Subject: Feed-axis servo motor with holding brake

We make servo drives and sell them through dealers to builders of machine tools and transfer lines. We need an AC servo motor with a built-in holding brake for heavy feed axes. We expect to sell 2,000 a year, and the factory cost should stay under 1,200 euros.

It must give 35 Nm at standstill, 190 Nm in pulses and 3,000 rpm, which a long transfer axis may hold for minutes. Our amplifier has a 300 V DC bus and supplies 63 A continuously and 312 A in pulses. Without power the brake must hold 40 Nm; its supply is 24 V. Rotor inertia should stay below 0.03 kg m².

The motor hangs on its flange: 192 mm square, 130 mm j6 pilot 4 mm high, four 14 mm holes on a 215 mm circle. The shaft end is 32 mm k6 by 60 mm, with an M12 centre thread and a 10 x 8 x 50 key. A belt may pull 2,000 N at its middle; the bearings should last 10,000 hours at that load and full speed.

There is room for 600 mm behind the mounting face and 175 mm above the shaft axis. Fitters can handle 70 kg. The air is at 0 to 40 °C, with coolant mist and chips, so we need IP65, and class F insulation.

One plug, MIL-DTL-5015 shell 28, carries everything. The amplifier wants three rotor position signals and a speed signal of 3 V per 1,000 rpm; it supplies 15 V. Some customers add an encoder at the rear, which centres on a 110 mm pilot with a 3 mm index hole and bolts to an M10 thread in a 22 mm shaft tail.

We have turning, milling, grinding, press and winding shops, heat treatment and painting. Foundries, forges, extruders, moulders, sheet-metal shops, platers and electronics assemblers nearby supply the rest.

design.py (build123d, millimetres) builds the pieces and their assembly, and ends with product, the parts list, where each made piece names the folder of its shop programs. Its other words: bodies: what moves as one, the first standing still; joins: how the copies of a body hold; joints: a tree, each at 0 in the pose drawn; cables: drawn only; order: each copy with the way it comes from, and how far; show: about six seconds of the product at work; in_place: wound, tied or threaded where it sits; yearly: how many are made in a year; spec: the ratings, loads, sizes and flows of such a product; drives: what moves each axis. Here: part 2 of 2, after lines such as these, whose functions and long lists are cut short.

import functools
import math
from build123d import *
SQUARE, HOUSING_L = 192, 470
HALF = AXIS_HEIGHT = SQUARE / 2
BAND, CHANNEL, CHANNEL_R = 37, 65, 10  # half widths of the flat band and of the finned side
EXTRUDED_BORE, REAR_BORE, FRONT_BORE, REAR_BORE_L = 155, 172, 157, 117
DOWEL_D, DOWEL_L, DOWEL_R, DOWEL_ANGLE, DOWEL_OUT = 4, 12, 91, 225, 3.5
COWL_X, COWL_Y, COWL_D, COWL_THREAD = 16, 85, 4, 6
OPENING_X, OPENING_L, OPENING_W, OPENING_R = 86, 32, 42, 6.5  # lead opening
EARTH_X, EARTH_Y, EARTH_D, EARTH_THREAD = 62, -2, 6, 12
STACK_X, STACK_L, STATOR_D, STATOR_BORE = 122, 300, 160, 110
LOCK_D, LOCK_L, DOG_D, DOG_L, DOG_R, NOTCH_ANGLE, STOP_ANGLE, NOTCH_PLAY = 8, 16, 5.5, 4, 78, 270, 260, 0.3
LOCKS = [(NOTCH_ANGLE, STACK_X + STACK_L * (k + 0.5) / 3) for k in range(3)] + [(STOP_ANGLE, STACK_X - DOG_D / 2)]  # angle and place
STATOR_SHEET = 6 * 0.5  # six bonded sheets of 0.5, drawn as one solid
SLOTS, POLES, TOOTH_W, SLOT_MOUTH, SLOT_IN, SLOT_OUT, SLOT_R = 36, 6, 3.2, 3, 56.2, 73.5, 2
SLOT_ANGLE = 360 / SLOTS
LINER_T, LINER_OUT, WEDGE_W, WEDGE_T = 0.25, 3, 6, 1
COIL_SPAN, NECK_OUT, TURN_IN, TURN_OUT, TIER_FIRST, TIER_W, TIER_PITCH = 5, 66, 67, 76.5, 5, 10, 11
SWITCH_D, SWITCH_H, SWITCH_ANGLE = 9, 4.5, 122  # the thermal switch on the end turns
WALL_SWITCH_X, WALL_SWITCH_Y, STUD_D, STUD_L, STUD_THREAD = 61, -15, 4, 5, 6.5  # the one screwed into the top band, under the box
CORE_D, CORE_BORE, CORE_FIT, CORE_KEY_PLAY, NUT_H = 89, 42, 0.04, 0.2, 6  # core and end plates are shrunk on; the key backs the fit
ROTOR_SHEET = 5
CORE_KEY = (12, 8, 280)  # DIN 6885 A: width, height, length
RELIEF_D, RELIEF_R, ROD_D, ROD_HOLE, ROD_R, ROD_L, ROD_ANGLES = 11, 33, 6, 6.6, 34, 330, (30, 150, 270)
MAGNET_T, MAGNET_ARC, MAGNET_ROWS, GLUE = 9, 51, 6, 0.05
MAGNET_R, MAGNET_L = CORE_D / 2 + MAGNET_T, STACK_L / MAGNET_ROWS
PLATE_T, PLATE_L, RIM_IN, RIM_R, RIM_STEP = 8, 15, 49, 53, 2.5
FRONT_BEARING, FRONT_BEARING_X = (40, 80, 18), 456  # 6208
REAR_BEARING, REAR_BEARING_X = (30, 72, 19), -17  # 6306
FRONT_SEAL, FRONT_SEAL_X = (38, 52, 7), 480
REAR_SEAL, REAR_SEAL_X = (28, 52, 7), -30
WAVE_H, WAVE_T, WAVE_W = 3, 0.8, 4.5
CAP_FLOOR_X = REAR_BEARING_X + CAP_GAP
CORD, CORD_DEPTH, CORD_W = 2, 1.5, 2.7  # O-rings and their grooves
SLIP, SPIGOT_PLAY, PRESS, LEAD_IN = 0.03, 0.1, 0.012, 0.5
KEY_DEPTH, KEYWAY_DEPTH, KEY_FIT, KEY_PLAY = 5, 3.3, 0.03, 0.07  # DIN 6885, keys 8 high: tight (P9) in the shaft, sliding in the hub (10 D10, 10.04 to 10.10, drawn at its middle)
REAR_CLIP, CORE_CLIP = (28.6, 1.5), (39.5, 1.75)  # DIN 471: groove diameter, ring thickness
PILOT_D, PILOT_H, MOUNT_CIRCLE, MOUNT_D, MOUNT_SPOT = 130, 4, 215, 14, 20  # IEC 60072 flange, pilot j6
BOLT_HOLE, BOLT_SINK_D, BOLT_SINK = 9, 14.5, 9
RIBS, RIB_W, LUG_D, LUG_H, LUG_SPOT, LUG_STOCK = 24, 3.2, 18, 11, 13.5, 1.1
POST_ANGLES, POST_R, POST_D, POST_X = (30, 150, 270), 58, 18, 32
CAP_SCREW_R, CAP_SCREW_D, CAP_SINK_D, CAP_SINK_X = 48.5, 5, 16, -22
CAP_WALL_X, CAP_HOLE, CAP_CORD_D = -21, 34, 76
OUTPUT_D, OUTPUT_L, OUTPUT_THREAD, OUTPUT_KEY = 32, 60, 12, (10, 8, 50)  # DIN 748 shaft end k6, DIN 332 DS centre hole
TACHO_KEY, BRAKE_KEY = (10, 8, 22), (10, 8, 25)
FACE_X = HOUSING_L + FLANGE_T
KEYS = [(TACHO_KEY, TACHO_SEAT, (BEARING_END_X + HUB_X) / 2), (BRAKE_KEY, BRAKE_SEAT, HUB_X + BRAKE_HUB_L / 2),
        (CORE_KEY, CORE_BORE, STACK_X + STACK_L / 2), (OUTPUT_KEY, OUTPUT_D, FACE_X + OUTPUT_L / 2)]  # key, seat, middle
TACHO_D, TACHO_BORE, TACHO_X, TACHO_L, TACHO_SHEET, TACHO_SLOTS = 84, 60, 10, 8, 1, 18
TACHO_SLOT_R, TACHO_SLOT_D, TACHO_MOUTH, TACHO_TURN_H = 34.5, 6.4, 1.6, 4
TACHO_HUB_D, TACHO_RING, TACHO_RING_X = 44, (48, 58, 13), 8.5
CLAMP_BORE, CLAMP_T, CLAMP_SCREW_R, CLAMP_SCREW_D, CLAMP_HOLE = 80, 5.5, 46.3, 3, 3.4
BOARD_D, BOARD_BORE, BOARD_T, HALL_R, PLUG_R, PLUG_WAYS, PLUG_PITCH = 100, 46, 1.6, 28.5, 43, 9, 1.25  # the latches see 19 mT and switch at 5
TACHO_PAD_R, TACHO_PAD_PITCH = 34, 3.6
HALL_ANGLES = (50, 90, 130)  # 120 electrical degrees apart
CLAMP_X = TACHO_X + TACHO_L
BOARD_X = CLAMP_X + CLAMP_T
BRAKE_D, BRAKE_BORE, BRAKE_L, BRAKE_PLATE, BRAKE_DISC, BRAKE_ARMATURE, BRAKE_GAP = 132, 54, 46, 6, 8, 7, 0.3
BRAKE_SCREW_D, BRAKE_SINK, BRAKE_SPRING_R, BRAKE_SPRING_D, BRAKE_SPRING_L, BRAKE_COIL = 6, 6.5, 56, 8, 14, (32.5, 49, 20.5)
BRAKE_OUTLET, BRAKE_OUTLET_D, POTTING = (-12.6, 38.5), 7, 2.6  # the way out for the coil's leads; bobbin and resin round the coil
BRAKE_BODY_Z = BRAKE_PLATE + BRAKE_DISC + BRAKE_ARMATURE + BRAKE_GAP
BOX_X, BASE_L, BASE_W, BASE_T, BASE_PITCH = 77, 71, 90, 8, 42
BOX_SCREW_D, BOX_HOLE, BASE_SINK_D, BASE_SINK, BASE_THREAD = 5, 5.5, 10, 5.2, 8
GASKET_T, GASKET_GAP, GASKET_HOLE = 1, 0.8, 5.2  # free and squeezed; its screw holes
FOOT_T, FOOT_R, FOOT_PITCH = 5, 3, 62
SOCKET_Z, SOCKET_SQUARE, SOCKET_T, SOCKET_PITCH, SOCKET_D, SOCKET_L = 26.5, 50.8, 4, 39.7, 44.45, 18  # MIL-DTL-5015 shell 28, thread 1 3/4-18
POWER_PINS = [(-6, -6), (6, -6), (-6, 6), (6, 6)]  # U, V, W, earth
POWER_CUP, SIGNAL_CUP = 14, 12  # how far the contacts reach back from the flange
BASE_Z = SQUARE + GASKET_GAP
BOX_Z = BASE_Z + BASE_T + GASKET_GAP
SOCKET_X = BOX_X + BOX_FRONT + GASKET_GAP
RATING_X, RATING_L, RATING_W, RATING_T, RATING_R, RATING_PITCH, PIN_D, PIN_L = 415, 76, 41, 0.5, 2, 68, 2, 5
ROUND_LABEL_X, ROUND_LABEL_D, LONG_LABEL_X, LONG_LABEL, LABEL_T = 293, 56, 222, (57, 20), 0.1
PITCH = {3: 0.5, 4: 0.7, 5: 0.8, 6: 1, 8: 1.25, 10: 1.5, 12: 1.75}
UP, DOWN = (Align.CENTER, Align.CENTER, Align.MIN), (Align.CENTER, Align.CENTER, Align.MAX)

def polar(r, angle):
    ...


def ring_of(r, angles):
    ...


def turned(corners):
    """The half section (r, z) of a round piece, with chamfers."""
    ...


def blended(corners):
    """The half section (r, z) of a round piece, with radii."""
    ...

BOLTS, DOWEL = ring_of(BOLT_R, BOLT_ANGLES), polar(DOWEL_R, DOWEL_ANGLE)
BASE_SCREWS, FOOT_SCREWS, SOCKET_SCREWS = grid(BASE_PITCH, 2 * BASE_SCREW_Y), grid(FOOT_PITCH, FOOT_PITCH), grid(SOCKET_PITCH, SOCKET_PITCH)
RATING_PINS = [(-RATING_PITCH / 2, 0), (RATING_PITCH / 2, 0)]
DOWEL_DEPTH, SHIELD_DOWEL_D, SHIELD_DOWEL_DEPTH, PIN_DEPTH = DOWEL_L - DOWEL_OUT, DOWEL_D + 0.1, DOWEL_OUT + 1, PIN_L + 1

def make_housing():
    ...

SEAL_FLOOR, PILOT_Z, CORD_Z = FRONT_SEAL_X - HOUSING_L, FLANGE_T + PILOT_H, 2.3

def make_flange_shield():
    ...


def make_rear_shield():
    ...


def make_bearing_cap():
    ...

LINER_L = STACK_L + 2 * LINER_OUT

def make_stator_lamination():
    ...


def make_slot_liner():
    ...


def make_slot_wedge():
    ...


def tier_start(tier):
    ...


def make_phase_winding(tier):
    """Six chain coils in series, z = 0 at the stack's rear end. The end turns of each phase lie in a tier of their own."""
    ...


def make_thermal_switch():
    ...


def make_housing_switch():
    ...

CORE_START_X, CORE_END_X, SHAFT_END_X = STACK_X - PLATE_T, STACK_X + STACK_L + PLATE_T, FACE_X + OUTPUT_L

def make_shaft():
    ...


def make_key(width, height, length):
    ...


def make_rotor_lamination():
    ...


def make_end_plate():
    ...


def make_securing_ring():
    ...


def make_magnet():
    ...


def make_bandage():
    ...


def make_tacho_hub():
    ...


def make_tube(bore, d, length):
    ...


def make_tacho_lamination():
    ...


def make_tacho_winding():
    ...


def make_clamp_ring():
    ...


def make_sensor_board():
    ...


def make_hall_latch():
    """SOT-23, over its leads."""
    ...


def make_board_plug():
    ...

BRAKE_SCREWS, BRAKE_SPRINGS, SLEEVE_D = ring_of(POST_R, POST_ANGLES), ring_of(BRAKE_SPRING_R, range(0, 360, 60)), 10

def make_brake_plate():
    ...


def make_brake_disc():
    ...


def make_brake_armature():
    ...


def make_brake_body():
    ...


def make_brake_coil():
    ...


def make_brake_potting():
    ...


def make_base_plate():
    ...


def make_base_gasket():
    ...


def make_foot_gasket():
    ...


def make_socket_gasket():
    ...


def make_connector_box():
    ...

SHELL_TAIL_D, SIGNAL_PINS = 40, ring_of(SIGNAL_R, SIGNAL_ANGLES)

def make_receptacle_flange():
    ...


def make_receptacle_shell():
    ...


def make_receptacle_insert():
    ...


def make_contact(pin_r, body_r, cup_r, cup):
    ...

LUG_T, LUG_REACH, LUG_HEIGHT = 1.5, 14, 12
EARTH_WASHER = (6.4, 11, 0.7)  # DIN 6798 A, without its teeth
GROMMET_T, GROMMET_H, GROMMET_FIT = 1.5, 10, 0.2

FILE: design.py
def make_lead_grommet():
    with BuildPart() as grommet:
        with BuildSketch():
            RectangleRounded(OPENING_L + GROMMET_FIT, OPENING_W + GROMMET_FIT, OPENING_R + GROMMET_FIT / 2)
            offset(amount=-GROMMET_T, mode=Mode.SUBTRACT)
        extrude(amount=-GROMMET_H)
    return grommet.part


def make_earth_lug():
    with BuildPart() as lug:
        with BuildSketch():
            SlotCenterPoint((0, LUG_REACH / 2), (0, 0), 11)
            Circle(3.2, mode=Mode.SUBTRACT)
        extrude(amount=LUG_T)
        with Locations((0, LUG_REACH)):
            Cylinder(4.2, LUG_HEIGHT, align=UP)
    return lug.part


# ================================================================ rating plate and labels
RATING_HOLE = PIN_D + 0.2


def make_rating_plate():
    with BuildPart() as plate:
        with BuildSketch():
            RectangleRounded(RATING_L, RATING_W, RATING_R)
            with Locations(*RATING_PINS):
                Circle(RATING_HOLE / 2, mode=Mode.SUBTRACT)
        extrude(amount=RATING_T)
    return plate.part


def make_drive_pin():
    with BuildPart() as pin:
        revolve(blended([(0, -PIN_L), (PIN_D / 2, -PIN_L, 0.3), (PIN_D / 2, 0), (PIN_D, 0), (PIN_D, 1.3, 1.2), (0, 1.3)]), Axis.Z)
    return pin.part


def make_round_label():
    with BuildPart() as label:
        Cylinder(ROUND_LABEL_D / 2, LABEL_T, align=UP)
    return label.part


def make_long_label():
    with BuildPart() as label:
        with BuildSketch():
            RectangleRounded(*LONG_LABEL, 1.5)
        extrude(amount=LABEL_T)
    return label.part


# ================================================================ standard parts
def make_screw(d, length):
    """ISO 4762."""
    head, key = {3: (5.5, 2.5), 5: (8.5, 4), 6: (10, 5), 8: (13, 6)}[d]
    with BuildPart() as screw:
        revolve(turned([(0, -length), (d / 2, -length, d / 10), (d / 2, 0), (head / 2, 0), (head / 2, d, d / 12), (0, d)]), Axis.Z)
        with BuildSketch(Plane.XY.offset(d)):
            RegularPolygon(key / 2, 6, major_radius=False)
        extrude(amount=-0.55 * d, mode=Mode.SUBTRACT)
    return screw.part


def make_set_screw():
    """ISO 4026."""
    with BuildPart() as screw:
        revolve(turned([(0, -COWL_THREAD + 2), (COWL_D / 2, -COWL_THREAD + 2, 0.45), (COWL_D / 2, 0), (0, 0)]), Axis.Z)
        with BuildSketch():
            RegularPolygon(1, 6, major_radius=False)
        extrude(amount=-1.9, mode=Mode.SUBTRACT)
    return screw.part


def make_dog_screw():
    """ISO 4028, its tip on z = 0."""
    with BuildPart() as screw:
        revolve(turned([(0, 0), (DOG_D / 2, 0), (DOG_D / 2, DOG_L), (LOCK_D / 2, DOG_L, 0.8), (LOCK_D / 2, LOCK_L, 0.6), (0, LOCK_L)]), Axis.Z)
        with BuildSketch(Plane.XY.offset(LOCK_L)):
            RegularPolygon(2, 6, major_radius=False)
        extrude(amount=-5, mode=Mode.SUBTRACT)
    return screw.part


def make_nut():
    """DIN 980 M6."""
    with BuildPart() as nut:
        with BuildSketch():
            RegularPolygon(5, 6, major_radius=False)
            Circle(ROD_D / 2, mode=Mode.SUBTRACT)
        extrude(amount=NUT_H)
    return nut.part


def make_pin(d, start, end):
    with BuildPart() as pin:
        revolve(turned([(0, start), (d / 2, start, d / 10), (d / 2, end, d / 10), (0, end)]), Axis.Z)
    return pin.part


def ball_track(bore, d, width, play):
    with BuildPart() as track, Locations((0, 0, width / 2)):
        Torus((bore + d) / 4, 0.145 * (d - bore) + play)
    return track.part


def make_bearing_inner(bore, d, width):
    land = bore / 2 + 0.165 * (d - bore)
    with BuildPart() as ring:
        revolve(turned([(bore / 2, 0, 0.8), (land, 0), (land, width), (bore / 2, width, 0.8)]), Axis.Z)
        add(ball_track(bore, d, width, 0.02), mode=Mode.SUBTRACT)
    return ring.part


def make_bearing_outer(bore, d, width):
    """The outer ring with its seals, and its row of balls as one ring"""
    land, lip = bore / 2 + 0.165 * (d - bore) + 0.05, d / 2 - 0.13 * (d - bore)
    with BuildPart() as ring:
        revolve(turned([(land, 0.6), (lip, 0.6), (lip, 0), (d / 2, 0, 0.8), (d / 2, width, 0.8), (lip, width), (lip, width - 0.6), (land, width - 0.6)]), Axis.Z)
        add(ball_track(bore, d, width, 0))
    return ring.part


def make_lip_seal(bore, d, width):
    """DIN 3760, its closed back on z = 0 and its lip drawn into the shaft."""
    r = bore / 2
    with BuildPart() as seal:
        revolve(turned([(r + 0.8, 0), (d / 2, 0, LEAD_IN), (d / 2, width), (d / 2 - 1.8, width), (d / 2 - 1.8, 1.8), (r + 2.4, 1.8), (r + 2.4, width - 1), (r + 0.8, width - 1), (r - 0.2, width - 2.2), (r + 0.8, width - 4)]), Axis.Z)
    return seal.part


def make_o_ring(bore):
    with BuildPart() as ring:
        Torus((bore + CORD) / 2, CORD / 2)
    return ring.part


def make_circlip(groove_d, thickness):
    """DIN 471, with the holes for the pliers."""
    eye_r = groove_d / 2 + 3
    with BuildPart() as clip:
        with BuildSketch():
            with Locations((0, -0.8)):
                Circle(groove_d / 2 + 3)
            with Locations(*ring_of(eye_r, (80, 100))):
                Circle(2.6)
                Circle(1, mode=Mode.SUBTRACT)
            Circle(groove_d / 2, mode=Mode.SUBTRACT)
            Rectangle(1, groove_d, align=(Align.CENTER, Align.MIN), mode=Mode.SUBTRACT)
        extrude(amount=thickness)
    return clip.part


def make_wave_spring():
    """Four waves; 5 high when free, drawn only a little higher than its room"""
    outer, rise = FRONT_BEARING[1] / 2 - 0.5, WAVE_H - WAVE_T + 0.2
    edges = [Edge.make_spline([(*polar(r, a), rise * (1 - math.cos(math.radians(4 * a))) / 2 - 0.1) for a in range(0, 360, 9)], periodic=True) for r in (outer - WAVE_W, outer)]
    with BuildPart() as spring:
        extrude(Face.make_surface_from_curves(*edges), WAVE_T, dir=(0, 0, 1))
    return spring.part


# ================================================================ assembly
def on_axis(x, point=(0, 0), angle=0):
    """At x on the motor's axis, facing the flange; point and angle are taken in the cross section."""
    return Plane((x, 0, AXIS_HEIGHT), x_dir=(0, 1, 0), z_dir=(1, 0, 0)).location * Pos(*point) * Rot(0, 0, angle)


def backward(x, point=(0, 0)):
    return on_axis(x, point) * Rot(0, 180, 0)


def on_socket(point=(0, 0), offset=0):
    return Pos(0, 0, BOX_Z + SOCKET_Z - AXIS_HEIGHT) * on_axis(SOCKET_X + offset, point)


def on_shaft(key, seat, x):
    return Pos(x, 0, AXIS_HEIGHT + seat / 2 - KEY_DEPTH)


def tier_x(tier):
    return STACK_X - tier_start(tier) - TIER_W / 2


STATOR_SHEETS, ROTOR_SHEETS, TACHO_SHEETS = round(STACK_L / STATOR_SHEET), round(STACK_L / ROTOR_SHEET), round(TACHO_L / TACHO_SHEET)
SLOT_ANGLES = [(k + 0.5) * SLOT_ANGLE for k in range(SLOTS)]
SKEW = SLOT_ANGLE / MAGNET_ROWS  # each ring of magnets is turned on by this, one slot in all
MAGNET_PLACES = [(STACK_X + row * MAGNET_L, pole * 360 / POLES + (row - (MAGNET_ROWS - 1) / 2) * SKEW) for row in range(MAGNET_ROWS) for pole in range(POLES)]
RODS, SQUEEZE, CORD_MIDDLE = ring_of(ROD_R, ROD_ANGLES), (GASKET_T - GASKET_GAP) / 2, CORD_Z + CORD_W / 2

if __name__ == "__main__":
    stator_sheet, rotor_sheet, tacho_sheet = make_stator_lamination(), make_rotor_lamination(), make_tacho_lamination()
    liner, wedge, magnet, end_plate, securing_ring, switch = make_slot_liner(), make_slot_wedge(), make_magnet(), make_end_plate(), make_securing_ring(), make_thermal_switch()
    shield_screw, flange_screw, cap_screw, brake_screw = make_screw(8, 25), make_screw(8, 25), make_screw(5, 16), make_screw(6, 50)
    board_screw, base_screw, foot_screw, socket_screw = make_screw(3, 12), make_screw(5, 14), make_screw(5, 12), make_screw(3, 8)
    rod, nut, dowel, plug, drive_pin = make_pin(ROD_D, -ROD_L, 0), make_nut(), make_pin(DOWEL_D, 0, DOWEL_L), make_set_screw(), make_drive_pin()
    stator_screw, hall_latch = make_dog_screw(), make_hall_latch()
    brake_spring = make_tube(BRAKE_SPRING_D - 3.2, BRAKE_SPRING_D, BRAKE_SPRING_L)
    power_contact, signal_contact = make_contact(2.85, 3.5, 4, POWER_CUP), make_contact(0.75, 0.9, 1.2, SIGNAL_CUP)
    assembly = Compound(children=[
        on_axis(0) * make_housing(),  # Housing-1
        on_axis(HOUSING_L) * make_flange_shield(),  # Flange shield-1
        on_axis(0) * make_rear_shield(),  # Rear shield-1
        on_axis(0) * make_bearing_cap(),  # Bearing cap-1
        *[backward(-LUG_H, p) * shield_screw for p in BOLTS],  # Shield screw
        *[on_axis(FACE_X - BOLT_SINK, p) * flange_screw for p in BOLTS],  # Flange screw
        *[backward(CAP_SINK_X, p) * cap_screw for p in ring_of(CAP_SCREW_R, POST_ANGLES)],  # Cap screw
        *[on_axis(x, DOWEL) * dowel for x in (-DOWEL_OUT, HOUSING_L - DOWEL_DEPTH)],  # Dowel
        *[Pos(COWL_X, y, AXIS_HEIGHT + CHANNEL) * plug for y in (-COWL_Y, COWL_Y)],  # Blanking screw
        on_axis(CORD_MIDDLE) * make_o_ring(REAR_BORE - 2 * CORD_DEPTH),  # Rear O-ring-1
        on_axis(HOUSING_L - CORD_MIDDLE) * make_o_ring(FRONT_BORE - 2 * CORD_DEPTH),  # Front O-ring-1
        on_axis(CAP_FLOOR_X - CORD_DEPTH / 2) * make_o_ring(CAP_CORD_D),  # Cap O-ring-1
        on_axis(FRONT_SEAL_X) * make_lip_seal(*FRONT_SEAL),  # Front shaft seal-1
        backward(REAR_SEAL_X + REAR_SEAL[2]) * make_lip_seal(*REAR_SEAL),  # Rear shaft seal-1
        on_axis(FRONT_BEARING_X) * make_bearing_outer(*FRONT_BEARING),  # Front bearing outer-1
        on_axis(FRONT_BEARING_X) * make_bearing_inner(*FRONT_BEARING),  # Front bearing inner-1
        on_axis(REAR_BEARING_X) * make_bearing_outer(*REAR_BEARING),  # Rear bearing outer-1
        on_axis(REAR_BEARING_X) * make_bearing_inner(*REAR_BEARING),  # Rear bearing inner-1
        on_axis(FRONT_BEARING_X + FRONT_BEARING[2]) * make_wave_spring(),  # Wave spring-1
        *[on_axis(STACK_X + k * STATOR_SHEET) * stator_sheet for k in range(STATOR_SHEETS)],  # Stator lamination
        *[on_axis(x, polar(DOG_R, a), a) * Rot(0, 90, 0) * stator_screw for a, x in LOCKS],  # Stator screw
        *[on_axis(STACK_X - LINER_OUT, angle=a) * liner for a in SLOT_ANGLES],  # Slot liner
        *[on_axis(STACK_X + STACK_L / 2, polar(SLOT_IN, a), a) * Rot(0, 90, 0) * wedge for a in SLOT_ANGLES],  # Slot wedge
        on_axis(STACK_X, angle=2 * SLOT_ANGLE) * make_phase_winding(0),  # Winding U-1
        on_axis(STACK_X, angle=4 * SLOT_ANGLE) * make_phase_winding(1),  # Winding V-1
        on_axis(STACK_X) * make_phase_winding(2),  # Winding W-1
        on_axis(tier_x(2), polar(TURN_OUT, SWITCH_ANGLE), SWITCH_ANGLE) * Rot(0, 90, 0) * switch,  # Thermal switch-1
        Pos(WALL_SWITCH_X, WALL_SWITCH_Y, SQUARE) * make_housing_switch(),  # Housing switch-1
        on_axis(0) * make_shaft(),  # Shaft-1
        on_shaft(*KEYS[0]) * make_key(*TACHO_KEY),  # Tacho key-1
        on_shaft(*KEYS[1]) * make_key(*BRAKE_KEY),  # Brake key-1
        on_shaft(*KEYS[2]) * make_key(*CORE_KEY),  # Core key-1
        on_shaft(*KEYS[3]) * make_key(*OUTPUT_KEY),  # Output key-1
        *[on_axis(STACK_X + k * ROTOR_SHEET) * rotor_sheet for k in range(ROTOR_SHEETS)],  # Rotor lamination
        *[place * end_plate for place in (backward(STACK_X), on_axis(STACK_X + STACK_L))],  # End plate
        *[place * securing_ring for place in (backward(STACK_X - PLATE_L), on_axis(STACK_X + STACK_L + PLATE_L))],  # Securing ring
        *[on_axis(STACK_X + (STACK_L + ROD_L) / 2, p) * rod for p in RODS],  # Tie rod
        *[place * nut for p in RODS for place in (backward(CORE_START_X, p), on_axis(CORE_END_X, p))],  # Tie rod nut
        *[on_axis(x, angle=a) * magnet for x, a in MAGNET_PLACES[::2]],  # North magnet
        *[on_axis(x, angle=a) * magnet for x, a in MAGNET_PLACES[1::2]],  # South magnet
        on_axis(STACK_X) * make_bandage(),  # Bandage-1
        on_axis(CORE_START_X - CORE_CLIP[1]) * make_circlip(*CORE_CLIP),  # Core circlip-1
        on_axis(REAR_BEARING_X - REAR_CLIP[1]) * make_circlip(*REAR_CLIP),  # Bearing circlip-1
        on_axis(0, angle=90) * make_tacho_hub(),  # Tacho hub-1
        on_axis(TACHO_RING_X) * make_tube(*TACHO_RING),  # Tacho magnet-1
        *[on_axis(TACHO_X + k * TACHO_SHEET) * tacho_sheet for k in range(TACHO_SHEETS)],  # Tacho lamination
        on_axis(TACHO_X) * make_tacho_winding(),  # Tacho winding-1
        on_axis(CLAMP_X) * make_clamp_ring(),  # Clamp ring-1
        on_axis(BOARD_X) * make_sensor_board(),  # Sensor board-1
        *[on_axis(BOARD_X + BOARD_T, polar(HALL_R, a), a) * hall_latch for a in HALL_ANGLES],  # Hall latch
        on_axis(BOARD_X + BOARD_T, (0, PLUG_R)) * make_board_plug(),  # Board plug-1
        *[on_axis(BOARD_X + BOARD_T, p) * board_screw for p in ring_of(CLAMP_SCREW_R, POST_ANGLES)],  # Board screw
        on_axis(POST_X) * make_brake_plate(),  # Brake plate-1
        on_axis(POST_X) * make_brake_disc(),  # Brake disc-1
        on_axis(POST_X + BRAKE_PLATE + BRAKE_DISC) * make_brake_armature(),  # Brake armature-1
        on_axis(POST_X) * make_brake_body(),  # Brake body-1
        on_axis(POST_X) * make_brake_coil(),  # Brake coil-1
        on_axis(POST_X) * make_brake_potting(),  # Brake potting-1
        *[on_axis(POST_X + BRAKE_BODY_Z - BRAKE_GAP, p) * brake_spring for p in BRAKE_SPRINGS],  # Brake spring
        *[on_axis(POST_X + BRAKE_L - BRAKE_SINK, p) * brake_screw for p in BRAKE_SCREWS],  # Brake screw
        Pos(OPENING_X, 0, SQUARE) * make_lead_grommet(),  # Lead grommet-1
        Pos(EARTH_X, EARTH_Y, SQUARE) * make_earth_lug(),  # Earth lug-1
        Pos(EARTH_X, EARTH_Y, SQUARE + LUG_T) * make_tube(*EARTH_WASHER),  # Earth washer-1
        Pos(EARTH_X, EARTH_Y, SQUARE + LUG_T + EARTH_WASHER[2]) * make_screw(EARTH_D, 12),  # Earth screw-1
        Pos(BOX_X, 0, SQUARE - SQUEEZE) * make_base_gasket(),  # Base gasket-1
        Pos(BOX_X, 0, BASE_Z) * make_base_plate(),  # Base plate-1
        *[Pos(BOX_X + x, y, BASE_Z + BASE_T - BASE_SINK) * base_screw for x, y in BASE_SCREWS],  # Base screw
        Pos(BOX_X, 0, BASE_Z + BASE_T - SQUEEZE) * make_foot_gasket(),  # Foot gasket-1
        Pos(BOX_X, 0, BOX_Z) * make_connector_box(),  # Connector box-1
        *[Pos(BOX_X + x, y, BOX_Z + FOOT_T) * foot_screw for x, y in FOOT_SCREWS],  # Foot screw
        on_socket(offset=-GASKET_GAP - SQUEEZE) * make_socket_gasket(),  # Receptacle gasket-1
        on_socket() * make_receptacle_flange(),  # Receptacle flange-1
        on_socket() * make_receptacle_shell(),  # Receptacle shell-1
        on_socket() * make_receptacle_insert(),  # Receptacle insert-1
        *[on_socket(p) * power_contact for p in POWER_PINS],  # Power contact
        *[on_socket(p) * signal_contact for p in SIGNAL_PINS],  # Signal contact
        *[on_socket(p, SOCKET_T) * socket_screw for p in SOCKET_SCREWS],  # Receptacle screw
        Pos(RATING_X, 0, SQUARE) * make_rating_plate(),  # Rating plate-1
        *[Pos(RATING_X + x, y, SQUARE + RATING_T) * drive_pin for x, y in RATING_PINS],  # Drive pin
        Pos(ROUND_LABEL_X, 0, SQUARE) * make_round_label(),  # Round label-1
        Pos(LONG_LABEL_X, 0, SQUARE) * make_long_label(),  # Long label-1
    ])


# ================================================================ product
BLACK = "#25262a paint"
BRAKE = "spring-applied holding brake 40 N m, 24 V 30 W, 132 x 46, bore 35"
RECEPTACLE = "flange receptacle shell 28, 4 power contacts 110 A and 13 signal contacts, keyed, IP65"  # a standard shell with an insert laid out for these leads
SEGMENT = "plastic-bonded NdFeB magnet segment R53.5 x 9 x 50, Br 0.56 T, HcJ 900 kA/m"  # a 312 A pulse sets 380 kA/m against its edge
FRONT_BALLS, REAR_BALLS = "ball bearing 6208-2RS 40 x 80 x 18", "ball bearing 6306-2RS 30 x 72 x 19"


def made(folder, material, finish, **more):
    return {"folder": folder, "material": material, "finish": finish, **more}


def bought(name, material, finish, grams, **more):
    return {"bought": name, "material": material, "finish": finish, "grams": grams, **more}


def screw(size, finish="blackened steel"):
    return {"bought": f"ISO4762 {size}", "finish": finish}


def thread(male, d, start, end):
    return {"male": male, "d": d, "pitch": PITCH[d], "from": [0, 0, start], "to": [0, 0, end]}


def copies(name, count):
    return [f"{name}-{k + 1}" for k in range(count)]


def put(names, way, travel):
    return {"put": [names] if isinstance(names, str) else names, "from": way, "travel": travel}


def at(x, y=0, z=0):
    """A point in the product, z taken from the axis."""
    return [x, y, AXIS_HEIGHT + z]


def lead(d, colour, *corners):
    """A fixed lead along straight runs, with bends of a little over three diameters."""
    points, radius = [Vector(c) for c in corners], 3.15 * d
    ways = [(b - a).normalized() for a, b in zip(points, points[1:])]
    through = [(points[0], ways[0])]
    for corner, before, after in zip(points[1:], ways, ways[1:]):
        reach = radius * math.tan(math.radians(before.get_angle(after)) / 2)
        through += [(corner - before * reach, before), (corner + after * reach, after)]
    through.append((points[-1], ways[-1]))
    return {"d": d, "finish": f"{colour} plastic", "through": [["stator", [round(v, 2) for v in p], [round(v, 3) for v in w]] for p, w in through]}


def to_contact(d, colour, pin, cup, rise_x, *start):
    """A lead that rises at rise_x into the box and ends in the cup of a contact."""
    y, z = pin[0], BOX_Z + SOCKET_Z + pin[1]
    return lead(d, colour, *start, [rise_x, y, z], [SOCKET_X - cup, y, z])


def signal_lead(k, colour, *start, d=1.3):
    pin = SIGNAL_PINS[k]
    rise_x = OPENING_X + 2 - pin[1] * 0.9
    return to_contact(d, colour, pin, SIGNAL_CUP, rise_x, *start, at(rise_x, pin[0], start[-1][2] - AXIS_HEIGHT))


def cables():
    run, plug_x, coil_x = 76, BOARD_X + BOARD_T + 2.2, POST_X + BRAKE_BODY_Z + BRAKE_COIL[2] - POTTING
    phases = [
        to_contact(6.5, "black", POWER_PINS[0], POWER_CUP, 80, at(tier_x(0), -8, TURN_OUT + 2.8), at(80, -8, TURN_OUT + 2.8)),
        to_contact(6.5, "brown", POWER_PINS[1], POWER_CUP, 80, at(tier_x(1), 8, TURN_OUT + 2.8), at(80, 8, TURN_OUT + 2.8)),
        to_contact(6.5, "grey", POWER_PINS[2], POWER_CUP, 76, at(tier_x(2), 0, TURN_OUT), at(tier_x(2), 0, TURN_OUT + 9), at(76, 0, TURN_OUT + 32))]
    star = [lead(5.5, "white", at(tier_x(k), 0, -TURN_OUT - 2.7), at(tier_x(k + 1), 0, -TURN_OUT - 2.7)) for k in (0, 1)]
    earth = to_contact(6.5, "green", POWER_PINS[3], POWER_CUP, EARTH_X, [EARTH_X, EARTH_Y + LUG_REACH, SQUARE + LUG_HEIGHT])
    colours = ("red", "blue", "yellow", "orange", "violet", "white", "brown", "grey", "black")
    lanes = [(pin, run + 1.3 * pin) for pin in range(7)] + [(9, run + 1.3), (10, run)]  # contact, and height above the axis on the way past the brake
    feedback = [signal_lead(pin, colour, at(plug_x, y, PLUG_R + 3), at(plug_x, y, lane - 6), at(plug_x + 18, y * 3, lane), d=1)
                for k, (colour, (pin, lane)) in enumerate(zip(colours, lanes)) for y in [((PLUG_WAYS - 1) / 2 - k) * PLUG_PITCH]]
    brake = [to_contact(1.3, colour, SIGNAL_PINS[pin], SIGNAL_CUP, rise_x, at(coil_x, *start), at(rise_x, *start))
             for pin, colour, rise_x, up in ((7, "red", 82.3, 1.5), (8, "blue", 83.8, -1.5)) for start in [(BRAKE_OUTLET[0], BRAKE_OUTLET[1] + up)]]
    winding, switch_top, link_x, link_y = polar(TURN_OUT + SWITCH_H / 2, SWITCH_ANGLE), HALF + SWITCH_H, 75, WALL_SWITCH_Y - 2
    thermal = [lead(1.3, "white", at(WALL_SWITCH_X + SWITCH_D / 2, link_y, HALF + SWITCH_H / 2), at(link_x, link_y, HALF + SWITCH_H / 2), at(link_x, link_y, run + 1),
                    at(link_x, *winding), at(tier_x(2) - SWITCH_D / 2, *winding)),
               to_contact(1.3, "white", SIGNAL_PINS[11], SIGNAL_CUP, 92, at(WALL_SWITCH_X, link_y - 1, switch_top), at(WALL_SWITCH_X, link_y - 1, switch_top + 5), at(92, link_y - 1, switch_top + 5)),
               signal_lead(12, "white", at(tier_x(2), winding[0] + 3.8, winding[1] + 2.4), at(tier_x(2), -26, run + 2), at(tier_x(2) + 3, -19, run + 3))]
    pads = [(k - 1.5) * TACHO_PAD_PITCH for k in range(4)]
    tacho = [lead(0.6, "yellow", at(CLAMP_X + TACHO_TURN_H, y, TACHO_PAD_R), at(BOARD_X, y, TACHO_PAD_R)) for y in pads]
    return [*phases, *star, earth, *feedback, *brake, *thermal, *tacho]


AHEAD, BEHIND, ABOVE = [1, 0, 0], [-1, 0, 0], [0, 0, 1]
STATOR_STACK, ROTOR_STACK, TACHO_STACK = copies("Stator lamination", STATOR_SHEETS), copies("Rotor lamination", ROTOR_SHEETS), copies("Tacho lamination", TACHO_SHEETS)
MAGNETS = [f"{('North', 'South')[k % 2]} magnet-{k // 2 + 1}" for k in range(len(MAGNET_PLACES))]
WINDINGS = ["Winding U-1", "Winding V-1", "Winding W-1"]
BRAKE_PARTS = ["Brake plate-1", "Brake disc-1", "Brake armature-1", "Brake body-1", "Brake coil-1", "Brake potting-1", *copies("Brake spring", len(BRAKE_SPRINGS))]
RECEPTACLE_PARTS = ["Receptacle flange-1", "Receptacle shell-1", "Receptacle insert-1", *copies("Power contact", len(POWER_PINS)), *copies("Signal contact", len(SIGNAL_PINS))]

product = {
    "name": "AC servo motor",
    "yearly": 2000,
    "pieces": {
        "Housing": made("housing", "aluminium 6063-T6", BLACK),
        "Flange shield": made("flange_shield", "aluminium A356", BLACK),
        "Rear shield": made("rear_shield", "aluminium A356", BLACK),
        "Bearing cap": made("bearing_cap", "aluminium 6061-T6", BLACK),
        "Stator lamination": made("stator_lamination", "silicon steel M400-50A", "steel"),  # stamped from 0.5 sheet; each solid is six of them
        "Slot liner": made("slot_liner", "PET film faced with aramid paper", "#eee6cf plastic"),  # for class F
        "Slot wedge": made("slot_wedge", "PET film faced with aramid paper", "#d9c9a0 plastic"),  # likewise
        "Shaft": made("shaft", "steel C45", "blackened steel"),
        "Rotor lamination": made("rotor_lamination", "steel DC01", "steel"),
        "End plate": made("end_plate", "aluminium 6061-T6", "aluminium"),
        "Securing ring": made("securing_ring", "stainless steel 304", "stainless steel"),
        "Tacho hub": made("tacho_hub", "free-cutting steel 11SMnPb30", "blackened steel"),
        "Tacho lamination": made("tacho_lamination", "steel DC01", "steel"),
        "Clamp ring": made("clamp_ring", "aluminium 6061-T6", "aluminium"),
        "Sensor board": made("sensor_board", "FR4", "green plastic"),
        "Base plate": made("base_plate", "aluminium 6061-T6", BLACK),
        "Connector box": made("connector_box", "aluminium A380", BLACK),
        "Base gasket": made("base_gasket", "rubber NBR", "black rubber"),
        "Foot gasket": made("foot_gasket", "rubber NBR", "black rubber"),
        "Receptacle gasket": made("receptacle_gasket", "rubber NBR", "black rubber"),
        "Rating plate": made("rating_plate", "aluminium 5052-H32", "#3b3b3d paint"),
        # Only wire and tape are bought; the maker winds them, and each winding is drawn as one solid
        **{f"Winding {phase}": bought(f"enamelled copper wire 11 x 1.18 class F, 30 turns, phase {phase}, 300 V 63 A", "copper", "copper", 2670) for phase in "UVW"},
        "Tacho winding": bought("enamelled copper wire 0.35, three-phase tachometer winding, 200 turns a phase, 3 V per 1000 rpm", "copper", "copper", 60),
        "North magnet": bought(f"{SEGMENT}, north outward", "bonded NdFeB", "#45464a plastic", 117),
        "South magnet": bought(f"{SEGMENT}, south outward", "bonded NdFeB", "#45464a plastic", 117),
        "Tacho magnet": bought("ferrite ring magnet 58 x 48 x 13, six poles", "ferrite", "#45464a plastic", 53),
        "Hall latch": bought("bipolar Hall latch SOT-23, 15 V, switches at 5 mT", "PBT-GF30 V0", "black plastic", 0.01),
        "Board plug": bought(f"board connector, {PLUG_WAYS} ways, pitch {PLUG_PITCH}, side entry, with its plug", "PBT-GF30 V0", "white plastic", 0.6),
        "Bandage": bought("glass tape 0.08 in epoxy, five layers", "glass fibre tape", "#c9b878 plastic", 80),
        "Thermal switch": bought("bimetal thermal switch 9 x 4.5, opens at 145 C, 250 V 2.5 A", "stainless steel 304", "white plastic", 2),
        "Housing switch": bought("screw-in bimetal thermal switch M4, insulated, opens at 105 C, 250 V 2.5 A", "stainless steel 304", "white plastic", 3, threads=[thread(True, STUD_D, 0, -STUD_L)]),
        "Front bearing outer": bought(FRONT_BALLS, "bearing steel 100Cr6", "steel", 260),
        "Front bearing inner": bought(FRONT_BALLS, "bearing steel 100Cr6", "steel", 110),
        "Rear bearing outer": bought(REAR_BALLS, "bearing steel 100Cr6", "steel", 250),
        "Rear bearing inner": bought(REAR_BALLS, "bearing steel 100Cr6", "steel", 100),
        "Wave spring": bought("wave spring washer 79 x 70 x 0.8, free height 5, 280 N at 3 mm", "spring steel", "blackened steel", 7, flexible=True),
        "Front shaft seal": bought("radial shaft seal DIN 3760 A 38 x 52 x 7", "rubber FKM", "black rubber", 12),
        "Rear shaft seal": bought("radial shaft seal DIN 3760 A 28 x 52 x 7", "rubber FKM", "black rubber", 16),
        "Rear O-ring": {"bought": "ORING 169x2"},
        "Front O-ring": {"bought": "ORING 154x2"},
        "Cap O-ring": {"bought": "ORING 76x2"},
        "Core circlip": bought("circlip DIN 471 42 x 1.75", "spring steel", "blackened steel", 7, flexible=True),
        "Bearing circlip": bought("circlip DIN 471 30 x 1.5", "spring steel", "blackened steel", 4, flexible=True),
        **{f"{name} key": bought("parallel key DIN 6885 A {} x {} x {}".format(*key), "steel C45", "steel", round(math.prod(key) * 0.0074))
           for name, key in (("Tacho", TACHO_KEY), ("Brake", BRAKE_KEY), ("Core", CORE_KEY), ("Output", OUTPUT_KEY))},
        "Tie rod": {"bought": f"ROD M6x{ROD_L}"},
        "Tie rod nut": bought("all-metal lock nut DIN 980 M6", "bolt steel 23MnB4", "zinc steel", 2.5, threads=[thread(False, ROD_D, 0, NUT_H)]),
        "Brake plate": bought(BRAKE, "mild steel S235", "zinc steel", 510),
        "Brake disc": bought(BRAKE, "steel C45", "#6b5a48 plastic", 420),
        "Brake armature": bought(BRAKE, "mild steel S235", "blackened steel", 610),
        "Brake body": bought(BRAKE, "mild steel S235", "zinc steel", 1480),
        "Brake coil": bought(BRAKE, "copper", "copper", 280),
        "Brake potting": bought(BRAKE, "PA6-GF30", "black plastic", 60),
        "Brake spring": bought(BRAKE, "spring steel", "steel", 2),
        "Receptacle flange": bought(RECEPTACLE, "zinc", BLACK, 34),
        "Receptacle shell": bought(RECEPTACLE, "brass C360", "#a88f6c paint", 75),
        "Receptacle insert": bought(RECEPTACLE, "PBT-GF30 V0", "black plastic", 19),
        "Power contact": bought(RECEPTACLE, "brass C360", "silver", 10),
        "Signal contact": bought(RECEPTACLE, "brass C360", "gold", 0.6),
        "Earth lug": bought("angled crimp cable lug 16 mm2 M6", "copper", "tin", 7),
        "Earth washer": bought("serrated lock washer DIN 6798 A 6.4", "spring steel", "zinc steel", 0.4),
        "Lead grommet": bought("silicone edge strip 10 x 1.5, cut to 135", "silicone", "#b5482e rubber", 2.4),
        "Drive pin": bought("round head grooved drive pin ISO 8746 2 x 5", "stainless steel 304", "stainless steel", 0.2),
        "Round label": bought("self-adhesive film label 56", "PET", "#cfe3ef plastic", 0.3),
        "Long label": bought("self-adhesive film label 57 x 20", "PET", "white plastic", 0.2),
        "Dowel": {"bought": "ISO2338 4x12"},
        "Stator screw": bought(f"dog-point set screw ISO 4028 M{LOCK_D} x {LOCK_L}, with thread-locking adhesive to DIN 267-27", "bolt steel 23MnB4", "blackened steel", 4, threads=[thread(True, LOCK_D, DOG_L, LOCK_L)]),
        "Blanking screw": {"bought": "ISO4026 M4x4", "finish": BLACK},
        # All socket screws but the earth screw are set in thread-locking compound, which is not among the joins
        "Shield screw": screw("M8x25", BLACK),
        "Flange screw": screw("M8x25"),
        "Cap screw": screw("M5x16", BLACK),
        "Brake screw": screw("M6x50"),
        "Board screw": screw("M3x12", "zinc steel"),
        "Earth screw": screw("M6x12", "zinc steel"),
        "Base screw": screw("M5x14", BLACK),
        "Foot screw": screw("M5x12", BLACK),
        "Receptacle screw": screw("M3x8", BLACK),
    },
    "bodies": {
        "stator": ["Housing-1"],
        "rotor": ["Shaft-1", "Tacho key-1", "Brake key-1", "Core key-1", "Output key-1", *ROTOR_STACK, *MAGNETS, *copies("End plate", 2), *copies("Securing ring", 2), *copies("Tie rod", 3),
                  *copies("Tie rod nut", 6), "Bandage-1", "Core circlip-1", "Bearing circlip-1", "Front bearing inner-1", "Rear bearing inner-1", "Tacho hub-1", "Tacho magnet-1", "Brake disc-1"],
    },
    "joins": [
        *[[sheet, "Housing-1", "press"] for sheet in STATOR_STACK],
        *[[name, "Shaft-1", "press"] for name in ROTOR_STACK + copies("End plate", 2)],
        *[[a, b, "glue"] for stack in (STATOR_STACK, ROTOR_STACK, TACHO_STACK) for a, b in zip(stack, stack[1:])],  # bonding varnish
        # Resin bonds liners, wedges, windings, magnets and bandage to all that they touch; one neighbour of each is listed
        *[[name, STATOR_STACK[0], "glue"] for name in copies("Slot liner", SLOTS)],
        *[[a, b, "glue"] for a, b in zip(copies("Slot wedge", SLOTS), copies("Slot liner", SLOTS))],
        *[[name, f"Slot liner-{slot}", "glue"] for name, slot in zip(WINDINGS, (5, 7, 3))],
        ["Tacho winding-1", TACHO_STACK[0], "glue"],
        ["Thermal switch-1", "Winding W-1", "glue"],
        *[[name, ROTOR_STACK[int((x - STACK_X + MAGNET_L / 2) / ROTOR_SHEET)], "glue"] for name, (x, _) in zip(MAGNETS, MAGNET_PLACES)],
        ["Bandage-1", "End plate-1", "glue"], ["Tacho magnet-1", "Tacho hub-1", "glue"],
        *[[name, "Sensor board-1", "glue"] for name in ["Board plug-1", *copies("Hall latch", len(HALL_ANGLES))]],  # soldered
        ["Securing ring-1", "End plate-1", "press"], ["Securing ring-2", "End plate-2", "press"],
        ["Front bearing inner-1", "Shaft-1", "press"], ["Rear bearing inner-1", "Shaft-1", "press"],
        *[[f"{name} key-1", "Shaft-1", "press"] for name in ("Tacho", "Brake", "Core", "Output")],
        *[[name, "Housing-1", "glue"] for name in copies("Stator screw", len(LOCKS))],  # their coating locks and seals the thread
        ["Core circlip-1", "Shaft-1", "snap"], ["Bearing circlip-1", "Shaft-1", "snap"],
        ["Front shaft seal-1", "Flange shield-1", "press"], ["Rear shaft seal-1", "Bearing cap-1", "press"], ["Lead grommet-1", "Housing-1", "press"],
        *[[name, "Housing-1", "press"] for name in copies("Dowel", 2) + copies("Drive pin", 2)],
        ["Round label-1", "Housing-1", "glue"], ["Long label-1", "Housing-1", "glue"],
    ],
    "joints": [{"name": "shaft", "type": "hinge", "on": "stator", "moves": "rotor", "at": at(FRONT_BEARING_X), "axis": AHEAD}],
    # 0.42 T in the gap and 30 turns give 0.78 N m/A cold and 0.7 hot: 50 A at standstill, 271 A in pulses; 3000 rpm.
    "drives": [{"joint": "shaft", "by": ["Winding U-1", "North magnet-1"], "rated": 35, "peak": 190, "speed": 18000, "brake": True}],
    # All rails come from the amplifier in the cabinet, through the receptacle; the fuses are there, and its stop button cuts the power stage and the brake's supply.
    # U, V, W: 300 V bus, 63 A, 312 A in pulses; three 16 mm2 leads from power contacts 1 to 3 to the windings, whose far ends meet in two 12 mm2 star links.
    # Earth: 16 mm2 from power contact 4 to the lug, which has its own screw on bare housing metal.
    # Sensor board: 15 V, 50 mA; supply, three Hall signals and four tachometer lines run from its plug to signal contacts 1 to 7, 10 and 11.
    # Brake: 24 V, 1.3 A from the amplifier's brake output, signal contacts 8 and 9.
    # Thermal switches: in series on the amplifier's 24 V, 10 mA monitor input, signal contacts 12 and 13.
    "cables": cables(),

    "order": [
        {"group": "wound stator", "steps": [
            {"put": STATOR_STACK[:1]}, *[put(sheet, AHEAD, 5) for sheet in STATOR_STACK[1:]],
            put(copies("Slot liner", SLOTS), AHEAD, LINER_L + 5),
            *[{"put": [name], "in_place": "wound"} for name in WINDINGS],
            put(copies("Slot wedge", SLOTS), AHEAD, LINER_L + 45),
            put("Thermal switch-1", [0, *polar(1, SWITCH_ANGLE)], 10)]},
        {"group": "rotor core", "steps": [{"put": ROTOR_STACK[:1]}, *[put(sheet, AHEAD, 5) for sheet in ROTOR_STACK[1:]]]},
        {"group": "rotor", "steps": [
            {"put": ["Shaft-1"]}, put("End plate-2", BEHIND, 500), put(["Core key-1"], ABOVE, 15),
            put("@rotor core", BEHIND, 480),
            put("End plate-1", BEHIND, 180), put("Core circlip-1", BEHIND, 170), put(copies("Tie rod", 3), BEHIND, ROD_L + 10),
            put(copies("Tie rod nut", 6)[::2], BEHIND, 15), put(copies("Tie rod nut", 6)[1::2], AHEAD, 15),
            *[put(name, [0, *polar(1, angle)], 20) for name, (_, angle) in zip(MAGNETS, MAGNET_PLACES)],
            {"put": ["Bandage-1"], "in_place": "wound"}, put("Securing ring-1", BEHIND, 175), put("Securing ring-2", AHEAD, 130),
            put(["Front bearing inner-1", "Front bearing outer-1"], AHEAD, 100), put(["Brake key-1", "Tacho key-1"], ABOVE, 15)]},
        {"group": "drive end", "steps": [{"put": ["Flange shield-1"]}, put("Front shaft seal-1", AHEAD, 20), put("Wave spring-1", BEHIND, 30), put("Front O-ring-1", BEHIND, 20)]},
        {"group": "tacho stator", "steps": [{"put": TACHO_STACK[:1]}, *[put(sheet, AHEAD, 5) for sheet in TACHO_STACK[1:]], {"put": ["Tacho winding-1"], "in_place": "wound"}]},
        {"group": "rear end", "steps": [
            {"put": ["Rear shield-1"]}, put("@tacho stator", AHEAD, 35),
            put("Clamp ring-1", AHEAD, 20), put("Sensor board-1", AHEAD, 15),
            put(copies("Hall latch", len(HALL_ANGLES)), AHEAD, 10), put("Board plug-1", AHEAD, 10),  # the board comes with these soldered on
            put(copies("Board screw", 3), AHEAD, 20),
            put(BRAKE_PARTS, AHEAD, 10), put(copies("Brake screw", 3), AHEAD, 60), put("Rear O-ring-1", AHEAD, 85)]},
        # The magnet is glued with the middle of a pole on the keyway, which times the Hall signals to the windings.
        {"group": "tacho rotor", "steps": [{"put": ["Tacho hub-1"]}, put("Tacho magnet-1", AHEAD, 30)]},
        {"group": "cap", "steps": [{"put": ["Bearing cap-1"]}, put("Rear shaft seal-1", BEHIND, 20), put("Cap O-ring-1", AHEAD, 10)]},
        {"put": ["Housing-1"]}, put("@wound stator", BEHIND, HOUSING_L),
        *[put(name, [0, *polar(1, angle)], 25) for name, (angle, _) in zip(copies("Stator screw", len(LOCKS)), LOCKS)],
        put("Dowel-1", BEHIND, 15), put("Dowel-2", AHEAD, 15),
        put("@drive end", AHEAD, 25), put(copies("Flange screw", 4), AHEAD, 40),
        put("@rotor", BEHIND, 560),
        put("@rear end", BEHIND, 140), put(copies("Shield screw", 4), BEHIND, 30),
        put("@tacho rotor", BEHIND, 90), put(["Rear bearing inner-1", "Rear bearing outer-1"], BEHIND, 60), put("Bearing circlip-1", BEHIND, 40),
        put("@cap", BEHIND, 40), put(copies("Cap screw", 3), BEHIND, 30),
        put("Lead grommet-1", ABOVE, 15), put("Housing switch-1", ABOVE, 10), put("Earth lug-1", ABOVE, 10), put("Earth washer-1", ABOVE, 15), put("Earth screw-1", ABOVE, 30),
        put("Base gasket-1", ABOVE, 20), put("Base plate-1", ABOVE, 20), put(copies("Base screw", 4), ABOVE, 25),
        put("Foot gasket-1", ABOVE, 10), put("Connector box-1", ABOVE, 10), put(copies("Foot screw", 4), ABOVE, 60),
        put("Receptacle gasket-1", AHEAD, 10), put(RECEPTACLE_PARTS, AHEAD, 25), put(copies("Receptacle screw", 4), AHEAD, 35),
        put("Rating plate-1", ABOVE, 10), put(copies("Drive pin", 2), ABOVE, 10), put(["Round label-1", "Long label-1"], ABOVE, 10),
        put(copies("Blanking screw", 2), ABOVE, 40), put("Output key-1", ABOVE, 15),
    ],
    "show": [{"move": {"shaft": 90}, "seconds": 1}, {"move": {"shaft": -180}, "seconds": 1.2}, {"move": {"shaft": 1080}, "seconds": 2.5, "steady": True}, {"move": {"shaft": 720}, "seconds": 1.3}],
    "spec": {
        "grams": 64400,
        "volts": 300, "ip": 65,
        "mates": [["Flange shield-1", f"PCD {MOUNT_CIRCLE}"]],
        "loads": [{"joint": "shaft", "newton_metres": 190}, {"on": "Shaft-1", "newtons": 2000, "way": [0, 0, -1], "at": at(FACE_X + OUTPUT_L / 2)}],
    },
}
